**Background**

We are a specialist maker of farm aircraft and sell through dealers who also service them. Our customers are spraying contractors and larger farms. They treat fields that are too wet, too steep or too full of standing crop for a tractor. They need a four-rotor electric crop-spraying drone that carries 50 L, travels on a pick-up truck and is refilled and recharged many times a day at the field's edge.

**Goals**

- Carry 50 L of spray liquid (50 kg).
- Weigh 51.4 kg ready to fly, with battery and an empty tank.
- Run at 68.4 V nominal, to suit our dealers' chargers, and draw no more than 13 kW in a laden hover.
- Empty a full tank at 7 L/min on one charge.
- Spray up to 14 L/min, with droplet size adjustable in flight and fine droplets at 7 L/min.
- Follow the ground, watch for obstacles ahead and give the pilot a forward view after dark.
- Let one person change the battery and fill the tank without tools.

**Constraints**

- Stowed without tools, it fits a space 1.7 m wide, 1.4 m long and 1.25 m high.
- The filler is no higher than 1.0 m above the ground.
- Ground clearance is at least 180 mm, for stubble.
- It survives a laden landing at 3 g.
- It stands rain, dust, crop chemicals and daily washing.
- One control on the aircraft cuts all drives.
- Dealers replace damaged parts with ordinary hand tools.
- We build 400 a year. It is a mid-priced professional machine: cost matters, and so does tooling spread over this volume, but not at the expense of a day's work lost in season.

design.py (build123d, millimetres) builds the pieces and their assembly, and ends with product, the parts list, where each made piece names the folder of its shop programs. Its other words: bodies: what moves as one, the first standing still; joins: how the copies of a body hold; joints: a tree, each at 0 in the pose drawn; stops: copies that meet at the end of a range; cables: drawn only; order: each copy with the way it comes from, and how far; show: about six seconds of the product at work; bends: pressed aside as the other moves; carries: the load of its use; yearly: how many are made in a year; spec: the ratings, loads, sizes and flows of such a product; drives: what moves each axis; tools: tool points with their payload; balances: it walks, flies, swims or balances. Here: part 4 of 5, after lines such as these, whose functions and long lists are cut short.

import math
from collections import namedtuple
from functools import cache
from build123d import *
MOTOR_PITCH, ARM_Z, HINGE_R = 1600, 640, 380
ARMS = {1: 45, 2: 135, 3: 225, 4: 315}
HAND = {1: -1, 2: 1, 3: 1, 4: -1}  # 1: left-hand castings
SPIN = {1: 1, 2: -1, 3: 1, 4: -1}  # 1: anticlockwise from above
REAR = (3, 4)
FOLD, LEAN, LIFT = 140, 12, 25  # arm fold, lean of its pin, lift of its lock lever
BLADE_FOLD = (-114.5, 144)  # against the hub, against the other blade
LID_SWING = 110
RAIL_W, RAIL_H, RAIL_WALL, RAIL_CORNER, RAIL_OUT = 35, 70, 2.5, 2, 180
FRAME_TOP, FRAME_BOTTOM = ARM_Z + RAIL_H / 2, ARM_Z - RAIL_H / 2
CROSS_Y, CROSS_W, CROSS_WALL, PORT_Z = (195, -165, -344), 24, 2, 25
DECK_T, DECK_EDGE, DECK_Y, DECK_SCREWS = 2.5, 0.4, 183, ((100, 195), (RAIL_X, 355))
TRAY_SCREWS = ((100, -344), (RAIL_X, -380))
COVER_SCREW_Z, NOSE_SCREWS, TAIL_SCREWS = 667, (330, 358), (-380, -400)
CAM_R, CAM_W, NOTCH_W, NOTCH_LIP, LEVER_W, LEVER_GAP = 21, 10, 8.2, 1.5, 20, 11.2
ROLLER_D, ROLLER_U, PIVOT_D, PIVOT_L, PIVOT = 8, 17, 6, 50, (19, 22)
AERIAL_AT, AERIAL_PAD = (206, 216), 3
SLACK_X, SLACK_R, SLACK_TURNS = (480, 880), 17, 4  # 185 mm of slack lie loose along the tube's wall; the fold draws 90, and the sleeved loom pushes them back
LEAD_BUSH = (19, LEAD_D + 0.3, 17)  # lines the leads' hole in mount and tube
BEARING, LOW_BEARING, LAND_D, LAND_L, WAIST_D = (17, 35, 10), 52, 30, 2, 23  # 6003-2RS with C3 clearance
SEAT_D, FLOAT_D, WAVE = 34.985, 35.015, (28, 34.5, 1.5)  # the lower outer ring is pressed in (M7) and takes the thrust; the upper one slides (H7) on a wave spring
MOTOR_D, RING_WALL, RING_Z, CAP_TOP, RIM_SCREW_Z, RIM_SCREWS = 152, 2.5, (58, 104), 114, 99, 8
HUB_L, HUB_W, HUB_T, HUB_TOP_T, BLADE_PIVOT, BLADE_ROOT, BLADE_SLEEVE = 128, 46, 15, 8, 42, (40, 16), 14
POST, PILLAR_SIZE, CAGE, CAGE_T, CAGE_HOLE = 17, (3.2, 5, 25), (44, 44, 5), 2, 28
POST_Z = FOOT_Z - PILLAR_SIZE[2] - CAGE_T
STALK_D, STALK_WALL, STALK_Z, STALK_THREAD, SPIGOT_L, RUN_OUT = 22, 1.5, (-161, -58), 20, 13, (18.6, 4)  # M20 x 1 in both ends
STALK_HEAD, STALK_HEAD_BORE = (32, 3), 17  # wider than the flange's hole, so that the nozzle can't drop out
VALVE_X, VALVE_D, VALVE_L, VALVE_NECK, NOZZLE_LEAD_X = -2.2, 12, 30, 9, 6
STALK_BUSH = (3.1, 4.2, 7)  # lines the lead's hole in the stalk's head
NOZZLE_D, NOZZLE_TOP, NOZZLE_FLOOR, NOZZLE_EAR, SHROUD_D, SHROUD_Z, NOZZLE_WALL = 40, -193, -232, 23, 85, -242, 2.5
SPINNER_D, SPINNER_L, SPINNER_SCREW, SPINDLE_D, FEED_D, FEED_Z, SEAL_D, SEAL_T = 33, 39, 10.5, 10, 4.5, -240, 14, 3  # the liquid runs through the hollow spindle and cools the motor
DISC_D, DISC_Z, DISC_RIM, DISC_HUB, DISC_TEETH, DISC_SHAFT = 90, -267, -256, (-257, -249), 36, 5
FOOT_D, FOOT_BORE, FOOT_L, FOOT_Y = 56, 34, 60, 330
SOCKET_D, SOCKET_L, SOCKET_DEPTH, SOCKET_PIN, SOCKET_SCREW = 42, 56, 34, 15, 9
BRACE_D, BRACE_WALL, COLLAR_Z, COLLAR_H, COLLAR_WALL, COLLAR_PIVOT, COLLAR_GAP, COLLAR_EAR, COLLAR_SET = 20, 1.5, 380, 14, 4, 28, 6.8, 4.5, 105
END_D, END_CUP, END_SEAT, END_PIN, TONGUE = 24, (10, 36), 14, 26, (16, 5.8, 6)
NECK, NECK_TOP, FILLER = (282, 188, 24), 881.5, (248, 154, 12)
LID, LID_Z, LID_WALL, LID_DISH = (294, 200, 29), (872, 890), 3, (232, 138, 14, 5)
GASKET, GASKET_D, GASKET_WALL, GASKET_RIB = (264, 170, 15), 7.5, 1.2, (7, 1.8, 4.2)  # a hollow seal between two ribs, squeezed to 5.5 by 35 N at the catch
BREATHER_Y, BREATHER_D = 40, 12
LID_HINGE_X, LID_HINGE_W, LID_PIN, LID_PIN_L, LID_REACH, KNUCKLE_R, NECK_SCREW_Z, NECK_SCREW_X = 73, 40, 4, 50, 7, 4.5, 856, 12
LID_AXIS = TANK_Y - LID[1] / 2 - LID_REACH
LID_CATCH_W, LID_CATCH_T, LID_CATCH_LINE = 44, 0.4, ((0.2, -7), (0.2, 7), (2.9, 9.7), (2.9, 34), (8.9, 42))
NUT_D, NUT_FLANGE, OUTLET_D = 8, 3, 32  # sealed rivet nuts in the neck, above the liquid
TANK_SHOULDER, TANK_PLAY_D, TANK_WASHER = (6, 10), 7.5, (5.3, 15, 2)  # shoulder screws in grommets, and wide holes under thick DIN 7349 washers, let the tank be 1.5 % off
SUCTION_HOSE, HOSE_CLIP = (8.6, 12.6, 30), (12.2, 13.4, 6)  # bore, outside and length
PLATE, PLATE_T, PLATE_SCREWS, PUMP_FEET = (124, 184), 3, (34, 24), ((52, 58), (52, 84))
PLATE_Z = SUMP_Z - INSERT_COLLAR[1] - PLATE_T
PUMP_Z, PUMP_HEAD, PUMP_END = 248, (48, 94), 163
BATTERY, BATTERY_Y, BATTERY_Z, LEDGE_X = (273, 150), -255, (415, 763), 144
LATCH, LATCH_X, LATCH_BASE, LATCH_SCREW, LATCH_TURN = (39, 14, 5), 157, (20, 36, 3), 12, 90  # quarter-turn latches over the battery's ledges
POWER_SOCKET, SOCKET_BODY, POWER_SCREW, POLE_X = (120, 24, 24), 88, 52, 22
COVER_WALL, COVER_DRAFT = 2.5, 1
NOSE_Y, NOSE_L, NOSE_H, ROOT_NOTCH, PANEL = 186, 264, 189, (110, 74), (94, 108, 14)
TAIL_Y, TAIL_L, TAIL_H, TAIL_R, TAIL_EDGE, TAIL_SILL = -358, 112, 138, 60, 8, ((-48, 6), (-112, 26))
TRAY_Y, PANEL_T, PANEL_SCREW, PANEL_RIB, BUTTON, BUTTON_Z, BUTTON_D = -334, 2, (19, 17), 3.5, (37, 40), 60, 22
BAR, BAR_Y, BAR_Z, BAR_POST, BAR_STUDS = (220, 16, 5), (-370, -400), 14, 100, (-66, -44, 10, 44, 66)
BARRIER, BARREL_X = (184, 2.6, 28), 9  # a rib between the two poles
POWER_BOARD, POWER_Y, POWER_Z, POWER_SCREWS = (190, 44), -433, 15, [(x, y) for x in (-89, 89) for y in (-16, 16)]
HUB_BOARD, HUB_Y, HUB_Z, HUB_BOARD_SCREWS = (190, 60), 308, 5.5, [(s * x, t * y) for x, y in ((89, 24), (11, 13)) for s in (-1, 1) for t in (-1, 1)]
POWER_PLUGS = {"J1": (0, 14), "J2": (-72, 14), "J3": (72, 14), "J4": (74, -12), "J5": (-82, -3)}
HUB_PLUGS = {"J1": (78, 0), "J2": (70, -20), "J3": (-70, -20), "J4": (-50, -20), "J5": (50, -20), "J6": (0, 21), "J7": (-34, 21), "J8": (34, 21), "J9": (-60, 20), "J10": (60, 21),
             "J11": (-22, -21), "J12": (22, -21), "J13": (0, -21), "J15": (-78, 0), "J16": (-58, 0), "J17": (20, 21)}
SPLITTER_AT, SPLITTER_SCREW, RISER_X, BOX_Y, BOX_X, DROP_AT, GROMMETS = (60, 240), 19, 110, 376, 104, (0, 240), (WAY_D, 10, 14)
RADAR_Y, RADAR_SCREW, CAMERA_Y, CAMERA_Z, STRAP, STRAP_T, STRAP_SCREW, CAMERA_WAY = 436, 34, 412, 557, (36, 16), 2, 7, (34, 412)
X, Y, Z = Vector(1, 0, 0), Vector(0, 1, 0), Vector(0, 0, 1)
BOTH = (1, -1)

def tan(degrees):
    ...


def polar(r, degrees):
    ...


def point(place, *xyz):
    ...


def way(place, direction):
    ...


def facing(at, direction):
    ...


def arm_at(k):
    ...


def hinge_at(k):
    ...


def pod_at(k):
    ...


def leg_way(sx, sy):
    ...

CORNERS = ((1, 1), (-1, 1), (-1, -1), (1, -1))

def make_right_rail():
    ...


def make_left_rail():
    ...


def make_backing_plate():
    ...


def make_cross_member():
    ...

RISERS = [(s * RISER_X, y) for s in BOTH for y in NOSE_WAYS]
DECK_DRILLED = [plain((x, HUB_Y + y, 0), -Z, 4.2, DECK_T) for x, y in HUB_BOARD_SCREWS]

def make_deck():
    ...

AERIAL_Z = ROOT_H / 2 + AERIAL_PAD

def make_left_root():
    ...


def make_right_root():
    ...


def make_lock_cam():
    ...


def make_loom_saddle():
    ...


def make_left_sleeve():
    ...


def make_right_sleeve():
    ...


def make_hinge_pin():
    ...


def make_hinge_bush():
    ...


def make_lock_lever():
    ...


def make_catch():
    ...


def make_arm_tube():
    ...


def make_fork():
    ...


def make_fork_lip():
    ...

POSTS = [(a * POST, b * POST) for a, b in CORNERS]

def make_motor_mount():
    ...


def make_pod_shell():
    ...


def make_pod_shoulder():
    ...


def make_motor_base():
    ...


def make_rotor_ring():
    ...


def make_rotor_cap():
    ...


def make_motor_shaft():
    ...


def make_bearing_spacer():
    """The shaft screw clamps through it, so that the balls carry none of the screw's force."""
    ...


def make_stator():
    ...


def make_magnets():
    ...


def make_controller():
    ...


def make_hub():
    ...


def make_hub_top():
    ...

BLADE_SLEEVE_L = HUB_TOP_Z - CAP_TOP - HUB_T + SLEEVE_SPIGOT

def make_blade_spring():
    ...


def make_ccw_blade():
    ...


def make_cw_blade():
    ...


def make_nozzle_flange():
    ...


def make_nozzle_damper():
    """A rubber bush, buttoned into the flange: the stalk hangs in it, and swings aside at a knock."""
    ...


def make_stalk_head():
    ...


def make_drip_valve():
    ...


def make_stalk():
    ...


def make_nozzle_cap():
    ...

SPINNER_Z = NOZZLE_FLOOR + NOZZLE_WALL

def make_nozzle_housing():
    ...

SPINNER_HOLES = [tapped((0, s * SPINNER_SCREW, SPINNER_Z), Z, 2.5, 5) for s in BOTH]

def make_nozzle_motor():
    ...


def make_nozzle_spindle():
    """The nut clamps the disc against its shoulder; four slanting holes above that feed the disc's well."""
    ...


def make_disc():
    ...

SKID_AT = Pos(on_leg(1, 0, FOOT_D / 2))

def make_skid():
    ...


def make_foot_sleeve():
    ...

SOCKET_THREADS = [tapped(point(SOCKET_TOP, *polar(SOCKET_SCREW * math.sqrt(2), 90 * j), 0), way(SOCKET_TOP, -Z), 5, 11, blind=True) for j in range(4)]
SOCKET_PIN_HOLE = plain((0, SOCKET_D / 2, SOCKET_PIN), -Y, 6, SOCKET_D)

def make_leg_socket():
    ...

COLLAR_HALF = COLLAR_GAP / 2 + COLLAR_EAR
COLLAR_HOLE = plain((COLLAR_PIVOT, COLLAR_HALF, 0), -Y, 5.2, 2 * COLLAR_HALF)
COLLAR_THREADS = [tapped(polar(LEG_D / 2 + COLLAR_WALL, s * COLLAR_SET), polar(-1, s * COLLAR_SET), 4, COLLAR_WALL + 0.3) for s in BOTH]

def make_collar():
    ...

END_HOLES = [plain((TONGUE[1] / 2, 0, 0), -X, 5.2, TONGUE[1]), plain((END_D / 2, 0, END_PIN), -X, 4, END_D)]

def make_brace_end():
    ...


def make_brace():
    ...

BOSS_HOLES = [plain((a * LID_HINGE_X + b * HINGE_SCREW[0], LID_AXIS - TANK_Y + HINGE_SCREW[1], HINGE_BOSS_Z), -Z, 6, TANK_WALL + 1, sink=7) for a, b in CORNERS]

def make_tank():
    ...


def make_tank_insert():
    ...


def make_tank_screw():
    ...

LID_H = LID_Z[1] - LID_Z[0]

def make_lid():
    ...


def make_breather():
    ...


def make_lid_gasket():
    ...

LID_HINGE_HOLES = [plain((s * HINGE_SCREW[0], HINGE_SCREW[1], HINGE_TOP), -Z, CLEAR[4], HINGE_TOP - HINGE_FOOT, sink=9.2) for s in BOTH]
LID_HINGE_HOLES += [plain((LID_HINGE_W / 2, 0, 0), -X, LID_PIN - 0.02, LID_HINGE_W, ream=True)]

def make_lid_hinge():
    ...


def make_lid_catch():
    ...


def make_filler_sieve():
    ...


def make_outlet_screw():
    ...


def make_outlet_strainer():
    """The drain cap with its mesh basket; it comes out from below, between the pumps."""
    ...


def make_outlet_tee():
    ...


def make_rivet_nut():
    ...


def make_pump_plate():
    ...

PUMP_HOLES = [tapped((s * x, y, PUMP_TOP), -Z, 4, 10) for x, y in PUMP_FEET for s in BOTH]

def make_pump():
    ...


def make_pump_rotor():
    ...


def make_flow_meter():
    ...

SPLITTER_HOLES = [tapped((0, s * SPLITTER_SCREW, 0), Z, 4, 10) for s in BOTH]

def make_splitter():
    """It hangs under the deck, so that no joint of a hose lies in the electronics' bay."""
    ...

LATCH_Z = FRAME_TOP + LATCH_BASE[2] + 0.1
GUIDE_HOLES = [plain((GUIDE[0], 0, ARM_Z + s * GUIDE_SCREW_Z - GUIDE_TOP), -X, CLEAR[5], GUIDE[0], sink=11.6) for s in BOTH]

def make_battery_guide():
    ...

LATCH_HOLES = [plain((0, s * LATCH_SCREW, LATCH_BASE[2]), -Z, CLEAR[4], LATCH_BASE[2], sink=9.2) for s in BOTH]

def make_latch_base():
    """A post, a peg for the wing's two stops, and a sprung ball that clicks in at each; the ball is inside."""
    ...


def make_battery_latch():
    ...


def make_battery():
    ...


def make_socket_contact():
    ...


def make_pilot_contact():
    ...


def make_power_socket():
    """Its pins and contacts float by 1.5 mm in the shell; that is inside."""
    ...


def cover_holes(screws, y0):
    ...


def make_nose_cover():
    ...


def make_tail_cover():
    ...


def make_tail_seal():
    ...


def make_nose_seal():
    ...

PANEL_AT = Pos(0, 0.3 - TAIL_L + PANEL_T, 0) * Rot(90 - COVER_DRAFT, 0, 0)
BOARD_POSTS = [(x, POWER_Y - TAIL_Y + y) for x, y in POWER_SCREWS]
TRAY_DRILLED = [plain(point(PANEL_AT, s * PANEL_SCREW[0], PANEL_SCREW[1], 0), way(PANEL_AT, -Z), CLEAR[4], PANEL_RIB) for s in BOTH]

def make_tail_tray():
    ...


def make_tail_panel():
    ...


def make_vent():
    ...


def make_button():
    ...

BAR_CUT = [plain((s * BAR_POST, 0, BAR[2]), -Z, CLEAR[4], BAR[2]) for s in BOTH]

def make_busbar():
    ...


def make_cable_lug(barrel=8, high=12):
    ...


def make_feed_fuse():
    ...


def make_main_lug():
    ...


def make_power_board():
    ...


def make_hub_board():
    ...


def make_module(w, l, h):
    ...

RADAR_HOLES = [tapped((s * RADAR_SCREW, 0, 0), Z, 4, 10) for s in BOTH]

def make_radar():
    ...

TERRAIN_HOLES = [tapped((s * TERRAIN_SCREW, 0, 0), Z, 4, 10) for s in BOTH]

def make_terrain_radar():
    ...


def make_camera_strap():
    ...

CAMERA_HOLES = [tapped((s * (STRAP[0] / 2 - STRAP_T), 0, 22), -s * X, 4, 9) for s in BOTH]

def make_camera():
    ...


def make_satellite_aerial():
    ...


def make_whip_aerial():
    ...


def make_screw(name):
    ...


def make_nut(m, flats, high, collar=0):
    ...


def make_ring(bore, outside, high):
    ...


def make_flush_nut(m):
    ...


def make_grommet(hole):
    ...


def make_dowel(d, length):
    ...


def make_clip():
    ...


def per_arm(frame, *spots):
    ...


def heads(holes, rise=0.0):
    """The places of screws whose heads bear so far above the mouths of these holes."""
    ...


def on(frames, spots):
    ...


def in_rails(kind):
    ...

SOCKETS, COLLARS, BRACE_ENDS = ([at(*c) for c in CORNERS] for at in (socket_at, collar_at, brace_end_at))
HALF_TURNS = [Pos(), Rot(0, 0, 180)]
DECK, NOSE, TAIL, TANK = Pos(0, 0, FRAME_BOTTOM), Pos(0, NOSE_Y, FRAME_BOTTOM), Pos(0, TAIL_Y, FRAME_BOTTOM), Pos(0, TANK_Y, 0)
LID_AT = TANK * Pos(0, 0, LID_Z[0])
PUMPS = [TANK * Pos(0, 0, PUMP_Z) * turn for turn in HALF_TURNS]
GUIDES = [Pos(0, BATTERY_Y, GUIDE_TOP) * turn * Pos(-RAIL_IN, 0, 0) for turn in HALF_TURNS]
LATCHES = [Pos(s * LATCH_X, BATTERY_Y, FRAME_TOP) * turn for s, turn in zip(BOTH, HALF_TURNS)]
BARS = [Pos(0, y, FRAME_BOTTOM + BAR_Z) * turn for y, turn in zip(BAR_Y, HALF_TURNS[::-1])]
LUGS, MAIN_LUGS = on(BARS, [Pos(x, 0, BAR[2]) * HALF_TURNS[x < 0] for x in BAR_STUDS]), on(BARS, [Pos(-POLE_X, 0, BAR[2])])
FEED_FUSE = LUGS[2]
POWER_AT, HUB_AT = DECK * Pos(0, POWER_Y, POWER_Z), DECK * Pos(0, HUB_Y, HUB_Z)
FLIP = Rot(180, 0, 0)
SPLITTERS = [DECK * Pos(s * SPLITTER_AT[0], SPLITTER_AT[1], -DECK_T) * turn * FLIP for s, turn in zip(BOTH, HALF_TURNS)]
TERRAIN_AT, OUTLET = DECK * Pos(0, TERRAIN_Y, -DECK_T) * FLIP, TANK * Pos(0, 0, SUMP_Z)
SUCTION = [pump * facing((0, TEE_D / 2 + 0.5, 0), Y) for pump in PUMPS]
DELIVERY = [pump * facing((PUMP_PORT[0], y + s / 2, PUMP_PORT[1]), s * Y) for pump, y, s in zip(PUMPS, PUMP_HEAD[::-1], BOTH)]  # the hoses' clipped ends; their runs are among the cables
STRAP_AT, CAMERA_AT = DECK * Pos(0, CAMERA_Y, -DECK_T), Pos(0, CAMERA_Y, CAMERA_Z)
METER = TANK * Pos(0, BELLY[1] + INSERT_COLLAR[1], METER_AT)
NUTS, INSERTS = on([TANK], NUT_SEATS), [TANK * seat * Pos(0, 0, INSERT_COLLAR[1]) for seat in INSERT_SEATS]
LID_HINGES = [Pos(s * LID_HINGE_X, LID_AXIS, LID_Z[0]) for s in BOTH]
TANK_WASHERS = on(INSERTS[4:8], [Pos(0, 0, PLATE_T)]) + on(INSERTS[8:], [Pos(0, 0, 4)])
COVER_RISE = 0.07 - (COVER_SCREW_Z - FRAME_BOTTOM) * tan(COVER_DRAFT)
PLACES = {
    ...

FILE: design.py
    "Nozzle flange": per_arm(pod_at, Pos(0, 0, POST_Z)), "Nozzle damper": per_arm(pod_at, Pos(0, 0, POST_Z)), "Stalk head": per_arm(pod_at, Pos(0, 0, STALK_Z[1])),
    "Stalk bush": per_arm(pod_at, Pos(NOZZLE_LEAD_X, 0, STALK_Z[1] + (STALK_HEAD[1] - STALK_BUSH[2]) / 2)),
    "Nozzle pillar": per_arm(pod_at, *(Pos(x, y, POST_Z + CAGE_T) for x, y in POSTS)), "Nozzle screw": per_arm(pod_at, *(facing((x, y, POST_Z), -Z) for x, y in POSTS)),
    "Drip valve": per_arm(pod_at, Pos(VALVE_X, 0, STALK_Z[1])), "Stalk": per_arm(pod_at, Pos(0, 0, STALK_Z[0])),
    "Nozzle cap": per_arm(pod_at), "Nozzle housing": per_arm(pod_at), "Ear screw": per_arm(pod_at, *(Pos(s * NOZZLE_EAR, 0, NOZZLE_TOP + 2.5) for s in BOTH)),
    "Nozzle motor": per_arm(pod_at), "Nozzle spindle": per_arm(pod_at), "Nozzle motor screw": per_arm(pod_at, *heads(SPINNER_HOLES, NOZZLE_WALL)),
    "Spindle seal": per_arm(pod_at, Pos(0, 0, SPINNER_Z - SEAL_T)), "Disc": per_arm(pod_at), "Disc nut": per_arm(pod_at, Pos(0, 0, DISC_HUB[0]) * FLIP),
    "Skid": [turn * SKID_AT for turn in HALF_TURNS], "Leg socket": SOCKETS, "Socket screw": on(SOCKETS, heads(SOCKET_THREADS, RAIL_WALL)),
    "Leg pin": on(SOCKETS, heads([SOCKET_PIN_HOLE], 1 - SOCKET_D)),
    "Foot sleeve": [facing((sx * SKID_AT.position.X, sy * (FOOT_Y - FOOT_L / 2), FOOT_D / 2), sy * Y) for sx, sy in CORNERS],
    "Collar": COLLARS, "Collar screw": on(COLLARS, heads([COLLAR_HOLE])), "Collar nut": on(COLLARS, [facing((COLLAR_PIVOT, -COLLAR_HALF, 0), -Y)]),
    "Collar set screw": on(COLLARS, heads(COLLAR_THREADS, 1)),
    "Brace end": BRACE_ENDS, "Brace": on(BRACE_ENDS[::2], [Pos(0, 0, END_SEAT)]), "Brace pin": on(BRACE_ENDS, heads(END_HOLES[1:], 1 - END_D)),
    "Tank": [TANK], "Rivet nut": NUTS, "Tank insert": INSERTS, "Tank screw": INSERTS[:4],
    "Pump plate": [TANK * Pos(0, 0, PLATE_Z)], "Tank washer": TANK_WASHERS, "Plate screw": on(TANK_WASHERS[:4], [Pos(0, 0, TANK_WASHER[2])]),
    "Pump": PUMPS, "Pump rotor": PUMPS, "Pump screw": on(PUMPS, heads(PUMP_HOLES, PLATE_T)),
    "Outlet screw": [OUTLET], "Outlet strainer": [OUTLET], "Outlet washer": [OUTLET * FLIP], "Outlet tee": [OUTLET],
    "Suction hose": SUCTION, "Delivery hose": DELIVERY, "Hose clip": on(SUCTION, [Pos(0, 0, z) for z in (2, SUCTION_HOSE[2] - 2 - HOSE_CLIP[2])]) + on(DELIVERY, [Pos(0, 0, 2)]),
    "Flow meter": [METER], "Meter screw": on(TANK_WASHERS[4:], [Pos(0, 0, TANK_WASHER[2])]), "Filler sieve": [TANK * Pos(0, 0, NECK_TOP)],
    "Lid": [LID_AT], "Breather": [LID_AT * Pos(0, BREATHER_Y, LID_H - LID_DISH[3])], "Lid gasket": [LID_AT * Pos(0, 0, LID_H - LID_WALL - GASKET_D / 2)],
    "Lid hinge": LID_HINGES, "Boss nut": on([TANK], heads(BOSS_HOLES)), "Lid hinge screw": on(LID_HINGES, heads(LID_HINGE_HOLES[:2], -0.12)),
    "Lid pin": [facing((s * (LID_HINGE_X - LID_PIN_L / 2), LID_AXIS, LID_Z[0]), s * X) for s in BOTH],
    "Lid catch": [TANK * Pos(0, NECK[1] / 2 + NUT_FLANGE, NECK_SCREW_Z) * Rot(0, 0, 90)],
    "Neck screw": on(NUTS, [Pos(0, 0, NUT_FLANGE + LID_CATCH_T)]),
    "Battery": [Pos(0, BATTERY_Y, 0)], "Battery guide": GUIDES, "Guide screw": on(GUIDES, heads(GUIDE_HOLES, -0.2)),
    "Latch base": LATCHES, "Battery latch": on(LATCHES, [Pos(0, 0, LATCH_Z - FRAME_TOP)]), "Latch screw": on(LATCHES, heads(LATCH_HOLES, -0.12)),
    "Power socket": [Pos(0, CROSS_Y[2], FRAME_TOP)], "Socket contact": [Pos(s * POLE_X, CROSS_Y[2], FRAME_TOP) for s in BOTH],
    "Pilot contact": [Pos(0, CROSS_Y[2], FRAME_TOP)], "Power socket screw": [Pos(s * POWER_SCREW, CROSS_Y[2], FRAME_TOP + 5) for s in BOTH],
    "Tail tray": [TAIL], "Tray screw": [DECK * facing((s * x, y, -DECK_T), -Z) for x, y in TRAY_SCREWS for s in BOTH],
    "Busbar": BARS, "Busbar screw": on(BARS, heads(BAR_CUT)), "Cable lug": [at for at in LUGS if at is not FEED_FUSE], "Feed fuse": [FEED_FUSE], "Terminal screw": on(LUGS, [Pos(0, 0, 1.5)]),
    "Main lug": MAIN_LUGS, "Main screw": on(MAIN_LUGS, [Pos(0, 0, 3)]),
    "Power board": [POWER_AT], "Power board screw": [TAIL * Pos(x, y, POWER_Z + 1.6) for x, y in BOARD_POSTS],
    "Tail panel": [TAIL * PANEL_AT], "Panel screw": on([TAIL], heads(TRAY_DRILLED, PANEL_T)),
    "Panel nut": on([TAIL], [spot * FLIP for spot in heads(TRAY_DRILLED, 2 * (PANEL_SCREW[1] - 3.5) * tan(COVER_DRAFT) - PANEL_RIB)]),
    "Power button": [TAIL * PANEL_AT * Pos(0, BUTTON_Z, PANEL_T)], "Button nut": [TAIL * PANEL_AT * Pos(0, BUTTON_Z, 0) * FLIP],
    "Vent": [TAIL * PANEL_AT * Pos(0, PANEL_SCREW[1], PANEL_T)], "Tail cover": [TAIL], "Nose cover": [NOSE],
    "Tail seal": [Pos(0, CROSS_Y[2] - CROSS_W / 2, FRAME_BOTTOM) * Rot(90, 0, 0)], "Nose seal": [Pos(0, NOSE_Y, FRAME_TOP)],
    "Cover screw": on([NOSE], heads(cover_holes(NOSE_SCREWS, NOSE_Y), COVER_RISE)) + on([TAIL], heads(cover_holes(TAIL_SCREWS, TAIL_Y), COVER_RISE)),
    "Deck": [DECK], "Deck screw": [DECK * facing((s * x, y, -DECK_T), -Z) for x, y in DECK_SCREWS for s in BOTH],
    "Large grommet": [DECK * Pos(*DROP_AT, 0), *in_rails("ways")], "Hose grommet": [DECK * Pos(*at, 0) for at in RISERS],
    "Small grommet": [DECK * Pos(*CAMERA_WAY, 0), *in_rails("tank")],
    "Standoff": on([DECK], heads(DECK_DRILLED, -DECK_T)), "Hub board": [HUB_AT], "Hub board screw": on([DECK], heads(DECK_DRILLED, HUB_Z + 1.6)),
    "Flight controller": [DECK * Pos(0, BOX_Y, 0)], "Radio": [DECK * Pos(-BOX_X, BOX_Y, 0)], "Satellite receiver": [DECK * Pos(BOX_X, BOX_Y, 0)],
    "Radar": [DECK * Pos(0, RADAR_Y, 0)], "Splitter": SPLITTERS, "Terrain radar": [TERRAIN_AT],
    "Module screw": on([DECK * Pos(0, RADAR_Y, 0)], heads(RADAR_HOLES, DECK_T)) + on(SPLITTERS, heads(SPLITTER_HOLES, DECK_T)) + on([TERRAIN_AT], heads(TERRAIN_HOLES, DECK_T)),
    "Camera strap": [STRAP_AT], "Strap screw": [STRAP_AT * facing((s * STRAP_SCREW, 0, -STRAP_T), -Z) for s in BOTH],
    "Strap nut": [DECK * Pos(s * STRAP_SCREW, CAMERA_Y, 0) for s in BOTH],
    "Camera": [CAMERA_AT], "Camera screw": on([CAMERA_AT], heads(CAMERA_HOLES, STRAP_T)),
    "Satellite aerial": [Pos(s * AERIAL_AT[0], AERIAL_AT[1], ARM_Z + AERIAL_Z) for s in BOTH],
    "Whip aerial": [Pos(s * AERIAL_AT[0], AERIAL_AT[1], ARM_Z - AERIAL_Z) * FLIP for s in BOTH],
}

# Every machine screw goes in with medium-strength threadlocker, which is not listed as a join
SCREWS = {
    "Stop screw": "ISO4026 M5x10", "Main screw": "ISO4762 M6x10", "Cam screw": "ISO7380 M5x12", "Saddle screw": "ISO7380 M5x20", "Latch screw": "ISO10642 M4x12",
    "Frame screw": "ISO4762 M8x25", "Root screw": "ISO4762 M8x20", "Fork screw": "ISO7380 M5x12", "Catch screw": "ISO7380 M3x6", "Sleeve screw": "ISO4762 M5x20",
    "Sleeve set screw": "ISO4026 M6x16", "Mount screw": "ISO4762 M5x16", "Mount set screw": "ISO4026 M6x12", "Controller screw": "ISO4762 M4x10", "Shell screw": "ISO7380 M4x8",
    "Shoulder screw": "TAPPING 3.5x13", "Flank screw": "TAPPING 3.5x13",
    "Motor screw": "ISO4762 M5x12", "Stator screw": "ISO4762 M4x16", "Rim screw": "ISO7380 M3x6", "Shaft screw": "ISO4762 M8x16", "Hub screw": "ISO4762 M5x20",
    "Blade screw": "ISO10642 M8x40", "Nozzle screw": "ISO7380 M3x35", "Ear screw": "TAPPING 2.9x9.5", "Nozzle motor screw": "ISO4762 M2.5x6", "Socket screw": "ISO4762 M5x12",
    "Collar screw": "ISO4762 M5x25", "Collar set screw": "ISO4026 M4x5", "Plate screw": "ISO7380 M5x16", "Pump screw": "ISO7380 M4x10", "Meter screw": "ISO7380 M5x16",
    "Neck screw": "ISO7380 M5x12", "Lid hinge screw": "ISO10642 M4x20", "Guide screw": "ISO10642 M5x25", "Power socket screw": "ISO4762 M4x10", "Tray screw": "ISO7380 M4x12", "Busbar screw": "TAPPING 4.2x16",
    "Terminal screw": "ISO4762 M5x8", "Power board screw": "TAPPING 2.9x9.5", "Panel screw": "ISO7380 M4x10", "Cover screw": "ISO7380 M4x12", "Deck screw": "ISO7380 M4x12",
    "Hub board screw": "ISO7380 M3x6", "Module screw": "ISO7380 M4x10", "Strap screw": "ISO7380 M4x10", "Camera screw": "ISO7380 M4x8",
}


def placed(name, piece=None):
    piece = piece or make_screw(SCREWS[name])
    return [place * piece for place in PLACES[name]]


if __name__ == "__main__":
    assembly = Compound(children=[
        *placed("Right rail", make_right_rail()),  # Right rail
        *placed("Left rail", make_left_rail()),  # Left rail
        *placed("Cross member", make_cross_member()),  # Cross member
        *placed("Small flush nut", make_flush_nut(4)),  # Small flush nut
        *placed("Large flush nut", make_flush_nut(5)),  # Large flush nut
        *placed("Backing plate", make_backing_plate()),  # Backing plate
        *placed("Frame screw"),  # Frame screw
        *placed("Right root", make_right_root()),  # Right root
        *placed("Left root", make_left_root()),  # Left root
        *placed("Root screw"),  # Root screw
        *placed("Lock cam", make_lock_cam()),  # Lock cam
        *placed("Cam screw"),  # Cam screw
        *placed("Loom saddle", make_loom_saddle()),  # Loom saddle
        *placed("Saddle screw"),  # Saddle screw
        *placed("Fork", make_fork()),  # Fork
        *placed("Fork washer", make_ring(*TANK_WASHER)),  # Fork washer
        *placed("Fork screw"),  # Fork screw
        *placed("Fork lip", make_fork_lip()),  # Fork lip
        *placed("Right sleeve", make_right_sleeve()),  # Right sleeve
        *placed("Left sleeve", make_left_sleeve()),  # Left sleeve
        *placed("Hinge bush", make_hinge_bush()),  # Hinge bush
        *placed("Stop screw"),  # Stop screw
        *placed("Hinge pin", make_hinge_pin()),  # Hinge pin
        *placed("Pin clip", make_clip()),  # Pin clip
        *placed("Lock lever", make_lock_lever()),  # Lock lever
        *placed("Lock roller", make_dowel(ROLLER_D, LEVER_W)),  # Lock roller
        *placed("Lever pin", make_dowel(PIVOT_D, PIVOT_L)),  # Lever pin
        *placed("Catch", make_catch()),  # Catch
        *placed("Catch screw"),  # Catch screw
        *placed("Arm tube", make_arm_tube()),  # Arm tube
        *placed("Sleeve screw"),  # Sleeve screw
        *placed("Sleeve set screw"),  # Sleeve set screw
        *placed("Motor mount", make_motor_mount()),  # Motor mount
        *placed("Mount screw"),  # Mount screw
        *placed("Mount set screw"),  # Mount set screw
        *placed("Lead bush", make_ring(*LEAD_BUSH)),  # Lead bush
        *placed("Motor controller", make_controller()),  # Motor controller
        *placed("Controller screw"),  # Controller screw
        *placed("Pod shoulder", make_pod_shoulder()),  # Pod shoulder
        *placed("Shoulder screw"),  # Shoulder screw
        *placed("Pod shell", make_pod_shell()),  # Pod shell
        *placed("Flank screw"),  # Flank screw
        *placed("Shell screw"),  # Shell screw
        *placed("Motor base", make_motor_base()),  # Motor base
        *placed("Motor screw"),  # Motor screw
        *placed("Bearing outer ring", make_ring(23.3, *BEARING[1:])),  # Bearing outer ring
        *placed("Bearing inner ring", make_ring(BEARING[0], 22.8, BEARING[2])),  # Bearing inner ring
        *placed("Bearing spacer", make_bearing_spacer()),  # Bearing spacer
        *placed("Bearing wave spring", make_ring(*WAVE)),  # Bearing wave spring
        *placed("Stator", make_stator()),  # Stator
        *placed("Stator screw"),  # Stator screw
        *placed("Rotor ring", make_rotor_ring()),  # Rotor ring
        *placed("Magnet ring", make_magnets()),  # Magnet ring
        *placed("Rotor cap", make_rotor_cap()),  # Rotor cap
        *placed("Rim screw"),  # Rim screw
        *placed("Motor shaft", make_motor_shaft()),  # Motor shaft
        *placed("Shaft washer", make_ring(8.4, 22, 2)),  # Shaft washer
        *placed("Shaft screw"),  # Shaft screw
        *placed("Hub", make_hub()),  # Hub
        *placed("Hub screw"),  # Hub screw
        *placed("CCW blade", make_ccw_blade()),  # CCW blade
        *placed("CW blade", make_cw_blade()),  # CW blade
        *placed("Blade sleeve", make_ring(8.2, BLADE_SLEEVE, BLADE_SLEEVE_L)),  # Blade sleeve
        *placed("Blade spring", make_blade_spring()),  # Blade spring
        *placed("Blade washer", make_ring(BLADE_SLEEVE + 0.1, 38, 1)),  # Blade washer
        *placed("Hub top", make_hub_top()),  # Hub top
        *placed("Blade screw"),  # Blade screw
        *placed("Nozzle flange", make_nozzle_flange()),  # Nozzle flange
        *placed("Nozzle damper", make_nozzle_damper()),  # Nozzle damper
        *placed("Nozzle pillar", make_ring(*PILLAR_SIZE)),  # Nozzle pillar
        *placed("Stalk head", make_stalk_head()),  # Stalk head
        *placed("Stalk bush", make_ring(*STALK_BUSH)),  # Stalk bush
        *placed("Nozzle screw"),  # Nozzle screw
        *placed("Drip valve", make_drip_valve()),  # Drip valve
        *placed("Stalk", make_stalk()),  # Stalk
        *placed("Nozzle cap", make_nozzle_cap()),  # Nozzle cap
        *placed("Nozzle housing", make_nozzle_housing()),  # Nozzle housing
        *placed("Ear screw"),  # Ear screw
        *placed("Nozzle motor", make_nozzle_motor()),  # Nozzle motor
        *placed("Nozzle spindle", make_nozzle_spindle()),  # Nozzle spindle
        *placed("Nozzle motor screw"),  # Nozzle motor screw
        *placed("Spindle seal", make_ring(SPINDLE_D, SEAL_D + 0.3, SEAL_T)),  # Spindle seal
        *placed("Disc", make_disc()),  # Disc
        *placed("Disc nut", make_nut(5, 8, 4.7, 1.5)),  # Disc nut
        *placed("Skid", make_skid()),  # Skid
        *placed("Leg socket", make_leg_socket()),  # Leg socket
        *placed("Socket screw"),  # Socket screw
        *placed("Leg pin", make_dowel(6.04, 40)),  # Leg pin
        *placed("Foot sleeve", make_foot_sleeve()),  # Foot sleeve
        *placed("Collar", make_collar()),  # Collar
        *placed("Collar screw"),  # Collar screw
        *placed("Collar set screw"),  # Collar set screw
        *placed("Collar nut", make_nut(5, 8, 4.7, 1.5)),  # Collar nut
        *placed("Brace end", make_brace_end()),  # Brace end
        *placed("Brace", make_brace()),  # Brace
        *placed("Brace pin", make_dowel(4.04, 22)),  # Brace pin
        *placed("Tank", make_tank()),  # Tank
        *placed("Rivet nut", make_rivet_nut()),  # Rivet nut
        *placed("Tank insert", make_tank_insert()),  # Tank insert
        *placed("Tank screw", make_tank_screw()),  # Tank screw
        *placed("Pump plate", make_pump_plate()),  # Pump plate
        *placed("Tank washer", make_ring(*TANK_WASHER)),  # Tank washer
        *placed("Plate screw"),  # Plate screw
        *placed("Pump", make_pump()),  # Pump
        *placed("Pump rotor", make_pump_rotor()),  # Pump rotor
        *placed("Pump screw"),  # Pump screw
        *placed("Outlet screw", make_outlet_screw()),  # Outlet screw
        *placed("Outlet strainer", make_outlet_strainer()),  # Outlet strainer
        *placed("Outlet washer", make_ring(30, 42, 2.5)),  # Outlet washer
        *placed("Outlet tee", make_outlet_tee()),  # Outlet tee
        *placed("Suction hose", make_ring(*SUCTION_HOSE)),  # Suction hose
        *placed("Delivery hose", make_ring(*SUCTION_HOSE)),  # Delivery hose
        *placed("Hose clip", make_ring(*HOSE_CLIP)),  # Hose clip
        *placed("Flow meter", make_flow_meter()),  # Flow meter
        *placed("Meter screw"),  # Meter screw
        *placed("Filler sieve", make_filler_sieve()),  # Filler sieve
        *placed("Lid", make_lid()),  # Lid
        *placed("Breather", make_breather()),  # Breather
        *placed("Lid gasket", make_lid_gasket()),  # Lid gasket
        *placed("Lid hinge", make_lid_hinge()),  # Lid hinge
        *placed("Boss nut", make_flush_nut(4)),  # Boss nut
        *placed("Lid hinge screw"),  # Lid hinge screw
        *placed("Lid pin", make_dowel(LID_PIN, LID_PIN_L)),  # Lid pin
        *placed("Lid catch", make_lid_catch()),  # Lid catch
        *placed("Neck screw"),  # Neck screw
        *placed("Battery", make_battery()),  # Battery
        *placed("Battery guide", make_battery_guide()),  # Battery guide
        *placed("Guide screw"),  # Guide screw
        *placed("Latch base", make_latch_base()),  # Latch base
        *placed("Battery latch", make_battery_latch()),  # Battery latch
        *placed("Latch screw"),  # Latch screw
        *placed("Power socket", make_power_socket()),  # Power socket
        *placed("Socket contact", make_socket_contact()),  # Socket contact
        *placed("Pilot contact", make_pilot_contact()),  # Pilot contact
        *placed("Power socket screw"),  # Power socket screw
        *placed("Tail tray", make_tail_tray()),  # Tail tray
        *placed("Tray screw"),  # Tray screw
        *placed("Busbar", make_busbar()),  # Busbar
        *placed("Busbar screw"),  # Busbar screw
        *placed("Cable lug", make_cable_lug()),  # Cable lug
        *placed("Feed fuse", make_feed_fuse()),  # Feed fuse
        *placed("Terminal screw"),  # Terminal screw
        *placed("Main lug", make_main_lug()),  # Main lug
        *placed("Main screw"),  # Main screw
        *placed("Power board", make_power_board()),  # Power board
        *placed("Power board screw"),  # Power board screw
        *placed("Tail panel", make_tail_panel()),  # Tail panel
        *placed("Panel screw"),  # Panel screw
        *placed("Panel nut", make_nut(4, 7, 3.2)),  # Panel nut
        *placed("Power button", make_button()),  # Power button
        *placed("Button nut", make_nut(BUTTON_D, 26, 4)),  # Button nut
        *placed("Vent", make_vent()),  # Vent
        *placed("Tail seal", make_tail_seal()),  # Tail seal
        *placed("Nose seal", make_nose_seal()),  # Nose seal
        *placed("Tail cover", make_tail_cover()),  # Tail cover
        *placed("Nose cover", make_nose_cover()),  # Nose cover
        *placed("Cover screw"),  # Cover screw
        *placed("Deck", make_deck()),  # Deck
        *placed("Deck screw"),  # Deck screw
        *placed("Large grommet", make_grommet(GROMMETS[0])),  # Large grommet
        *placed("Small grommet", make_grommet(GROMMETS[1])),  # Small grommet
        *placed("Hose grommet", make_grommet(GROMMETS[2])),  # Hose grommet
        *placed("Standoff", make_ring(3, 4.2, DECK_T + HUB_Z)),  # Standoff
        *placed("Hub board", make_hub_board()),  # Hub board
        *placed("Hub board screw"),  # Hub board screw
        *placed("Flight controller", make_module(72, 48, 22)),  # Flight controller
        *placed("Radio", make_module(60, 48, 18)),  # Radio
        *placed("Satellite receiver", make_module(56, 48, 18)),  # Satellite receiver
        *placed("Radar", make_radar()),  # Radar
        *placed("Splitter", make_splitter()),  # Splitter
        *placed("Terrain radar", make_terrain_radar()),  # Terrain radar
        *placed("Module screw"),  # Module screw
        *placed("Camera strap", make_camera_strap()),  # Camera strap
        *placed("Strap screw"),  # Strap screw
        *placed("Strap nut", make_nut(4, 7, 3.2)),  # Strap nut
        *placed("Camera", make_camera()),  # Camera
        *placed("Camera screw"),  # Camera screw
        *placed("Satellite aerial", make_satellite_aerial()),  # Satellite aerial
        *placed("Whip aerial", make_whip_aerial()),  # Whip aerial
    ])


# ================================================================ the product
def every(name):
    return [f"{name}-{j + 1}" for j in range(len(PLACES[name]))]


def of(k, *names):
    """The copies of these pieces that belong to arm or corner k."""
    counts = {name: len(PLACES[name]) // 4 for name in names}
    return [copy for name, n in counts.items() for copy in every(name)[(k - 1) * n:k * n]]


def casting(k, kind):
    return f"{'Left' if HAND[k] > 0 else 'Right'} {kind}-{1 + (k in REAR)}"


def blades(k):
    return every("CCW blade" if SPIN[k] > 0 else "CW blade")[2 * (k in REAR):][:2]

def place_of(copy):
    name, _, number = copy.rpartition("-")
    return PLACES[name][int(number) - 1]


def xyz(v, digits=3):
    return [round(c, digits) + 0.0 for c in Vector(v)]


def put(copies, direction, travel=80):
    return {"put": [copies] if isinstance(copies, str) else copies, "from": xyz(direction, 6), "travel": travel}


def fit(copies, travel=45, axis=Z):
    """Steps that bring these copies in along their own axes, those of one direction together."""
    steps = {}
    for copy in copies:
        steps.setdefault(tuple(xyz(way(place_of(copy), axis), 6)), []).append(copy)
    return [put(some, direction, travel) for direction, some in steps.items()]


def group(name, first, *steps):
    return {"group": name, "steps": [{"put": [first]}, *steps]}


def hinge(name, fixed, moves, place, axis=Z, **more):
    return {"name": name, "type": "hinge", "on": fixed, "moves": moves, "at": xyz(place.position), "axis": xyz(way(place, axis), 6), **more}


def stowed(k):
    """Blades side by side and the lock lifted; on a rear arm the blades are turned out, clear of the front hinge."""
    return {f"blade {k}a": 90, f"blade {k}b": -90, f"lock {k}": LIFT, **({f"rotor {k}": -35 * HAND[k]} if k in REAR else {})}


def folded(k):
    """A rear arm in its fork, its blades pointing forward so that the front arm can pass."""
    return {**stowed(k), f"fold {k}": FOLD, f"rotor {k}": 180 * HAND[k]}


def before_fold(k):
    return stowed(k) if k in REAR else {**folded(5 - k), **stowed(k)}


def arm_steps(k):
    pod, pin, one = pod_at(k), hinge_at(k), lambda name: f"{name}-{k}"
    out, left, inner, outer, washers = way(pod, X), way(pod, Y), of(k, "Bearing inner ring"), of(k, "Bearing outer ring"), of(k, "Blade washer")
    return [
        group(f"bell {k}", one("Rotor ring"), put(one("Magnet ring"), -Z), put(one("Rotor cap"), Z), *fit(of(k, "Rim screw")), put(one("Motor shaft"), Z)),
        group(f"motor {k}", one("Motor base"), put([outer[0], inner[0]], -Z), put(one("Bearing spacer"), Z), put(one("Bearing wave spring"), Z), put([outer[1], inner[1]], Z), put(one("Stator"), Z), *fit(of(k, "Stator screw")),
              put(f"@bell {k}", Z), *fit(of(k, "Shaft washer")), *fit(of(k, "Shaft screw"))),
        group(f"spinner {k}", one("Nozzle motor"), put(one("Nozzle spindle"), -Z)),
        group(f"nozzle {k}", one("Nozzle housing"), put(one("Spindle seal"), -Z), put(f"@spinner {k}", Z), *fit(of(k, "Nozzle motor screw")), put(one("Disc"), -Z), *fit(of(k, "Disc nut")),
              put(one("Nozzle cap"), Z), *fit(of(k, "Ear screw"), 60)),
        group(f"stalk {k}", one("Stalk head"), put(one("Stalk bush"), Z), put(one("Drip valve"), -Z), put(one("Stalk"), -Z)),
        group(f"cage {k}", one("Nozzle flange"), put(one("Nozzle damper"), Z), put(f"@stalk {k}", Z, 140)),
        group(f"lever {k}", one("Lock lever"), *fit(of(k, "Lock roller"))),
        group(f"arm {k}", one("Arm tube"), put(casting(k, "sleeve"), -out, 160), *fit(of(k, "Sleeve set screw", "Sleeve screw"), 60), *fit(of(k, "Hinge bush")),
              *fit(of(k, "Stop screw")), put(f"@lever {k}", way(pin, Y)), *fit(of(k, "Lever pin"), 70), *fit(of(k, "Catch"), 40, X), *fit(of(k, "Catch screw")),
              put(one("Motor mount"), out, 160), *fit(of(k, "Mount set screw", "Mount screw", "Lead bush"), 60), put(one("Motor controller"), Z, 100), *fit(of(k, "Controller screw"), 100),
              put(one("Pod shoulder"), Z), *fit(of(k, "Shoulder screw"), 100), put(f"@motor {k}", Z, 100), *fit(of(k, "Motor screw"), 100),
              put(one("Pod shell"), -Z, 120), *fit(of(k, "Shell screw", "Flank screw")),
              put(of(k, "Nozzle pillar"), -Z), put(f"@cage {k}", -Z), *fit(of(k, "Nozzle screw"), 60), put(f"@nozzle {k}", -Z)),
        put(one("Loom saddle"), out), *fit(of(k, "Saddle screw")), put(one("Lock cam"), way(pin, Y), 60), *fit(of(k, "Cam screw")),
        put(f"@arm {k}", way(pin, X), 120), *fit(of(k, "Hinge pin"), 110), *fit(of(k, "Pin clip"), 40, -X),
        put(one("Hub"), Z), *fit(of(k, "Hub screw")), put(of(k, "Blade sleeve"), Z), put(washers[:2], Z), put(blades(k), Z), put(washers[2:], Z), put(of(k, "Blade spring"), Z),
        put(one("Hub top"), Z), *fit(of(k, "Blade screw"), 60)]


def gear_steps(side, ks):
    skid, both = f"Skid-{side}", lambda name: [f"{name}-{k}" for k in ks]
    return [group(f"skid {side}", skid, {"put": both("Foot sleeve"), "along": skid}, *fit(both("Collar"), 240), *fit(both("Leg socket")), *fit(both("Leg pin"), 60)),
            put(f"@skid {side}", -Z)]


def brace_steps(j, ks):
    ends = [f"Brace end-{k}" for k in ks]
    return [group(f"brace {j}", f"Brace-{j}", *fit(ends, axis=-Z), *fit([f"Brace pin-{k}" for k in ks])), put(f"@brace {j}", leg_way(0, CORNERS[ks[0] - 1][1]), 60)]


RAIL_NUTS, RAIL_GROMMETS = every("Small flush nut") + every("Large flush nut"), every("Large grommet")[1:] + every("Small grommet")[1:]
DECK_GROMMETS, CLIPS = ["Large grommet-1", "Small grommet-1", *every("Hose grommet")], every("Hose clip")
# Cables and long hoses are drawn in as each piece goes on; they have no steps of their own
ORDER = [
    {"put": ["Right rail-1"]}, put(every("Cross member"), -X), put("Left rail-1", -X), put(every("Backing plate"), Y, 760), *fit(every("Frame screw"), 60),
    *fit(RAIL_NUTS + RAIL_GROMMETS), put(every("Right root"), X), put(every("Left root"), -X), *fit(every("Root screw"), 60),
    *fit(every("Fork"), axis=Y), *fit(every("Fork washer")), *fit(every("Fork screw")), *fit(every("Fork lip"), axis=X), *fit(every("Battery guide"), axis=X), *fit(every("Guide screw")),
    put(["Power socket-1", "Pilot contact-1", *every("Socket contact")], Z), *fit(every("Power socket screw")), *fit(["Tail seal-1"]),
    group("tray", "Tail tray-1", *fit(["Tail panel-1"]), *fit(["Vent-1"]), *fit(every("Panel screw")), *fit(every("Panel nut"), 20), put(every("Busbar"), Z), *fit(every("Busbar screw")),
          put(every("Cable lug") + every("Main lug") + ["Feed fuse-1"], Z), *fit(every("Terminal screw") + every("Main screw")), put("Power board-1", Z), *fit(every("Power board screw")), *fit(["Power button-1"]), *fit(["Button nut-1"], 30)),
    put("@tray", -Z, 130), *fit(every("Tray screw")),
    group("deck", "Deck-1", *fit(every("Standoff"), axis=-Z), *fit(DECK_GROMMETS), put(["Flight controller-1", "Radio-1", "Satellite receiver-1", "Radar-1"], Z),
          put(["Terrain radar-1", *every("Splitter")], -Z), *fit(every("Module screw")), put("Hub board-1", Z), *fit(every("Hub board screw")),
          put("Camera strap-1", -Z), *fit(every("Strap screw")), *fit(every("Strap nut")), put("Camera-1", -Z), *fit(every("Camera screw"))),
    put("@deck", -Z, 130), *fit(every("Deck screw")),
    *gear_steps(1, (1, 4)), *gear_steps(2, (2, 3)), *fit(every("Socket screw"), 100),
    *brace_steps(1, (1, 2)), *brace_steps(2, (3, 4)), *fit(every("Collar screw")), *fit(every("Collar nut")), *fit(every("Collar set screw")),
    group("pumps", "Outlet tee-1", *fit(every("Suction hose")), *fit(CLIPS[:4:2]), *fit(CLIPS[1:4:2]), put(["Pump-1", "Pump rotor-1"], Y), put(["Pump-2", "Pump rotor-2"], -Y),
          *fit(every("Delivery hose")), *fit(CLIPS[4:]), put("Pump plate-1", Z), *fit(every("Pump screw")), put("Outlet washer-1", Z)),
    group("lid", "Lid-1", put("Lid gasket-1", -Z), put("Breather-1", Z)),
    group("tank", "Tank-1", *fit(every("Tank insert")), *fit(every("Rivet nut") + every("Boss nut")), put("@pumps", -Z, 100), *fit(every("Tank washer")[:4], 100), *fit(every("Plate screw"), 100),
          put("Outlet screw-1", Z, 650), put("Outlet strainer-1", -Z),
          put("Filler sieve-1", Z, 100), put(every("Lid hinge"), Z), *fit(every("Lid hinge screw")), put("@lid", Z), *fit(every("Lid pin"), 60), put("Lid catch-1", Y), *fit(every("Neck screw"))),
    put("@tank", Z, 600), *fit(every("Tank screw"), 60), put("Flow meter-1", Y), *fit(every("Tank washer")[4:]), *fit(every("Meter screw")),
    *(step for k in ARMS for step in arm_steps(k)),
    *fit(every("Satellite aerial")), *fit(every("Whip aerial")), put("Nose seal-1", Z, 220), put("Nose cover-1", Z, 220), put("Tail cover-1", Z, 160), *fit(every("Cover screw")), put("Battery-1", Z, 500),
    put(every("Latch base") + every("Battery latch"), Z), *fit(every("Latch screw")),  # in use the battery drops in past the opened latches
]

BODIES, JOINTS, STOPS, DRIVES = {"frame": ["Right rail-1"]}, [], [], []
JOINS = [[copy, "Tank-1", "crimp"] for copy in every("Rivet nut") + every("Boss nut")] + [[copy, "Deck-1", "press"] for copy in every("Standoff")]
for copies, how in ((RAIL_NUTS, "crimp"), (RAIL_GROMMETS, "snap")):
    JOINS += [[copy, "Right rail-1" if place_of(copy).position.X > 0 else "Left rail-1", how] for copy in copies]
JOINS += [[f"{name}-1", "Deck-1", "glue"] for name in ("Flight controller", "Radio", "Satellite receiver")]  # by their self-adhesive damping pads
JOINS += [["Lid gasket-1", "Lid-1", "press"], ["Breather-1", "Lid-1", "snap"], ["Filler sieve-1", "Tank-1", "rests"], *([f"Lid pin-{j}", f"Lid hinge-{j}", "press"] for j in (1, 2))]
JOINS += [[copy, "Deck-1", "snap"] for copy in DECK_GROMMETS]
JOINS += [["Vent-1", "Tail panel-1", "glue"], ["Nose seal-1", "Cross member-1", "glue"], ["Tail seal-1", "Cross member-3", "glue"]]  # all three are self-adhesive
for k in ARMS:
    one, sleeve, root, arm, rotor = (lambda name: f"{name}-{k}"), casting(k, "sleeve"), casting(k, "root"), f"arm {k}", f"rotor {k}"
    BODIES[arm] = [sleeve, *of(k, "Hinge bush", "Stop screw", "Lever pin", "Catch", "Catch screw", "Arm tube", "Sleeve screw", "Sleeve set screw", "Motor mount", "Mount screw", "Mount set screw", "Lead bush",
                               "Motor controller", "Controller screw", "Pod shoulder", "Shoulder screw", "Pod shell", "Flank screw", "Shell screw", "Motor base", "Motor screw", "Bearing outer ring", "Bearing wave spring", "Stator",
                               "Stator screw", "Nozzle flange", "Nozzle damper", "Nozzle pillar", "Nozzle screw", "Drip valve", "Stalk head", "Stalk bush", "Stalk",
                               "Nozzle cap", "Nozzle housing", "Ear screw", "Nozzle motor", "Nozzle motor screw", "Spindle seal")]
    BODIES[f"lever {k}"] = of(k, "Lock lever", "Lock roller")
    BODIES[rotor] = of(k, "Bearing inner ring", "Bearing spacer", "Rotor ring", "Magnet ring", "Rotor cap", "Rim screw", "Motor shaft", "Shaft washer", "Shaft screw", "Hub", "Hub screw", "Blade sleeve",
                       "Blade washer", "Blade spring", "Hub top", "Blade screw")
    BODIES[f"disc {k}"] = of(k, "Nozzle spindle", "Disc", "Disc nut")
    # The roller locks every arm at both ends. Weight draws a rear arm out of its open place, and a front arm out of its fork, whose lips hold it until the lever is shut.
    holder = [one("Lock roller"), one("Lock cam")] if k in REAR else [of(5 - k, "Fork lip")[0], one("Arm tube")]
    JOINTS += [hinge(f"fold {k}", "frame", arm, hinge_at(k), range=[0, FOLD], after=before_fold(k), holds_by=holder),
               hinge(f"lock {k}", arm, f"lever {k}", hinge_at(k) * Pos(*PIVOT, 0), range=[0, LIFT], holds_by=[one("Catch"), one("Lock lever")]),
               hinge(rotor, arm, rotor, pod_at(k) * Pos(0, 0, CAP_TOP)), hinge(f"disc {k}", arm, f"disc {k}", pod_at(k) * Pos(0, 0, DISC_RIM))]
    for letter, copy, washer in zip("ab", blades(k), of(k, "Blade washer")):  # the screw is tight on its sleeve; the disc spring sets the washers' friction to about 2 N m
        BODIES[f"blade {k}{letter}"] = [copy]
        JOINTS.append(hinge(f"blade {k}{letter}", rotor, f"blade {k}{letter}", place_of(copy), range=sorted(SPIN[k] * a for a in BLADE_FOLD), holds_by=[washer, copy]))
        STOPS += [{"joint": f"blade {k}{letter}", "at": SPIN[k] * at, "between": [copy, other]} for at, other in zip(BLADE_FOLD, (one("Hub"), blades(k)[letter == "a"]))]
    STOPS += [{"joint": f"fold {k}", "at": 0, "between": [one("Stop screw"), root]}, {"joint": f"fold {k}", "at": FOLD, "between": [one("Arm tube"), f"Fork-{5 - k}"]},
              *({"joint": f"lock {k}", "at": at, "between": [one("Lock lever"), sleeve]} for at in (0, LIFT))]
    # 50 rpm/V is 0.19 N m an ampere: 90 A rated, 190 A peak, 3,400 rpm unloaded at 68.4 V. A laden hover takes 16 N m at 1,740 rpm, peak thrust 35.5 N m at 2,590.
    # A nozzle motor gives 0.08 N m at 4 kPa in an air gap of 26 x 18. Its disc takes 0.07 N m to throw the usual 2 L/min at 10,000 rpm, or the pumps' full 4 L/min at 5,000.
    DRIVES += [{"joint": rotor, "by": [one("Stator"), one("Magnet ring")], "rated": 17, "peak": 36, "speed": 20400},
               {"joint": f"disc {k}", "by": [one("Nozzle motor"), one("Nozzle spindle")], "rated": 0.08, "peak": 0.15, "speed": 72000}]
    skid = "Skid-1" if CORNERS[k - 1][0] > 0 else "Skid-2"
    JOINS += [[bush, sleeve, "press"] for bush in of(k, "Hinge bush")] + [[lip, one("Fork"), "press"] for lip in of(k, "Fork lip")]
    JOINS += [[of(k, "Bearing outer ring")[0], one("Motor base"), "press"]] + [[ring, one("Motor shaft"), "press"] for ring in of(k, "Bearing inner ring")]
    JOINS += [[one(a), one(b), how] for a, b, how in (
        ("Lock roller", "Lock lever", "press"), ("Arm tube", "Motor mount", "clamp"), ("Magnet ring", "Rotor ring", "glue"), ("Motor shaft", "Rotor cap", "press"),
        ("Nozzle damper", "Nozzle flange", "snap"), ("Stalk", "Nozzle damper", "press"), ("Drip valve", "Stalk head", "snap"), ("Stalk bush", "Stalk head", "press"),
        ("Lead bush", "Motor mount", "press"), ("Spindle seal", "Nozzle housing", "press"),
        ("Leg pin", "Leg socket", "press"), ("Brace pin", "Brace end", "press"))]
    JOINS += [[one("Lever pin"), sleeve, "press"], [one("Arm tube"), sleeve, "clamp"], [one("Foot sleeve"), skid, "press"], [one("Collar"), skid, "clamp"], [one("Pin clip"), one("Hinge pin"), "snap"]]
BODIES["lid"] = ["Lid-1", "Lid gasket-1", "Breather-1"]
JOINTS.append(hinge("lid", "frame", "lid", Pos(0, LID_AXIS, LID_Z[0]), X, range=[0, LID_SWING], holds_by=["Lid catch-1", "Lid-1"]))
STOPS.append({"joint": "lid", "at": LID_SWING, "between": ["Lid-1", "Lid hinge-1"]})
for j, latch in enumerate(LATCHES, 1):
    BODIES[f"latch {j}"] = [f"Battery latch-{j}"]
    unit = [f"Latch base-{j}", f"Battery latch-{j}"]
    JOINTS.append(hinge(f"latch {j}", "frame", f"latch {j}", latch * Pos(0, 0, LATCH_Z - FRAME_TOP), range=[0, LATCH_TURN], holds_by=unit))
    STOPS += [{"joint": f"latch {j}", "at": at, "between": unit} for at in (0, LATCH_TURN)]
for j, pump in enumerate(PUMPS, 1):
    BODIES[f"pump {j}"] = [f"Pump rotor-{j}"]
    JOINTS.append(hinge(f"pump {j}", "frame", f"pump {j}", pump * Pos(0, PUMP_HEAD[1] + 32, 0), Y))
    DRIVES.append({"joint": f"pump {j}", "by": [f"Pump-{j}", f"Pump rotor-{j}"], "rated": 0.15, "peak": 0.3, "speed": 21000})
    JOINS += [[f"Suction hose-{j}", barb, "press"] for barb in ("Outlet tee-1", f"Pump-{j}")] + [[clip, f"Suction hose-{j}", "crimp"] for clip in CLIPS[2 * j - 2:2 * j]]
    JOINS += [[f"Delivery hose-{j}", f"Pump-{j}", "press"], [CLIPS[3 + j], f"Delivery hose-{j}", "crimp"]]


def cable(d, finish, *corners, body="frame", beyond=None):
    """A cable along straights between these corners, bent to a little over three diameters. beyond: the folding arm that carries its far end."""
    corners = [Vector(c) for c in corners]
    runs = [b - a for a, b in zip(corners, corners[1:])]
    turns = [0, *(tan(a.get_angle(b) / 2) for a, b in zip(runs, runs[1:])), 0]
    room = [run.length / max(turns[j] + turns[j + 1], 1e-6) for j, run in enumerate(runs)]
    points = [(corners[0], runs[0])]
    for j in range(1, len(runs)):
        lead = turns[j] * min(3.6 * d, room[j - 1], room[j])
        points += [(corners[j] - runs[j - 1].normalized() * lead, runs[j - 1]), (corners[j] + runs[j].normalized() * lead, runs[j])]
    points.append((corners[-1], runs[-1]))
    points = [p for j, p in enumerate(points) if j == len(points) - 1 or (p[0] - points[j + 1][0]).length > 0.5]
    owner = lambda p: f"arm {beyond}" if beyond and p.dot(way(arm_at(beyond), X)) > HINGE_R else body
    return {"d": d, "finish": finish, "through": [[owner(p), xyz(p, 2), xyz(run.normalized())] for p, run in points]}


def plug(name):
    board_at, plugs = (POWER_AT, POWER_PLUGS) if name.startswith("P") else (HUB_AT, HUB_PLUGS)
    return point(board_at, *plugs[name[1:]], 1.6)


def rising(at, z):
    return [at, Vector(at.X, at.Y, z)]


def lug(bar, x):
    """The mouth of the barrel that stands nearest to x on a busbar."""
    return min((point(at, BARREL_X, 0, 25.5 if at is FEED_FUSE else 13.5) for at in LUGS[len(BAR_STUDS) * bar:][:len(BAR_STUDS)]), key=lambda p: abs(p.X - x))


def through_arm(d, finish, k, phase, inboard, outboard):
    """A cable that crosses the hinge and then lies in open coils along the tube."""
    first, last = cable(d, finish, *inboard, beyond=k), cable(d, finish, *outboard, beyond=k)
    steps, length, coils = 4 * SLACK_TURNS, SLACK_X[1] - SLACK_X[0], []
    for j in range(steps + 1):
        angle = phase + 45 + 90 * j
        heading = Vector(length, *polar(2 * math.pi * SLACK_R * SLACK_TURNS, angle + 90)).normalized()
        coils.append([f"arm {k}", xyz(point(arm_at(k), SLACK_X[0] + length * j / steps, *polar(SLACK_R, angle)), 2), xyz(way(arm_at(k), heading))])
    return {**first, "through": first["through"] + coils + last["through"]}
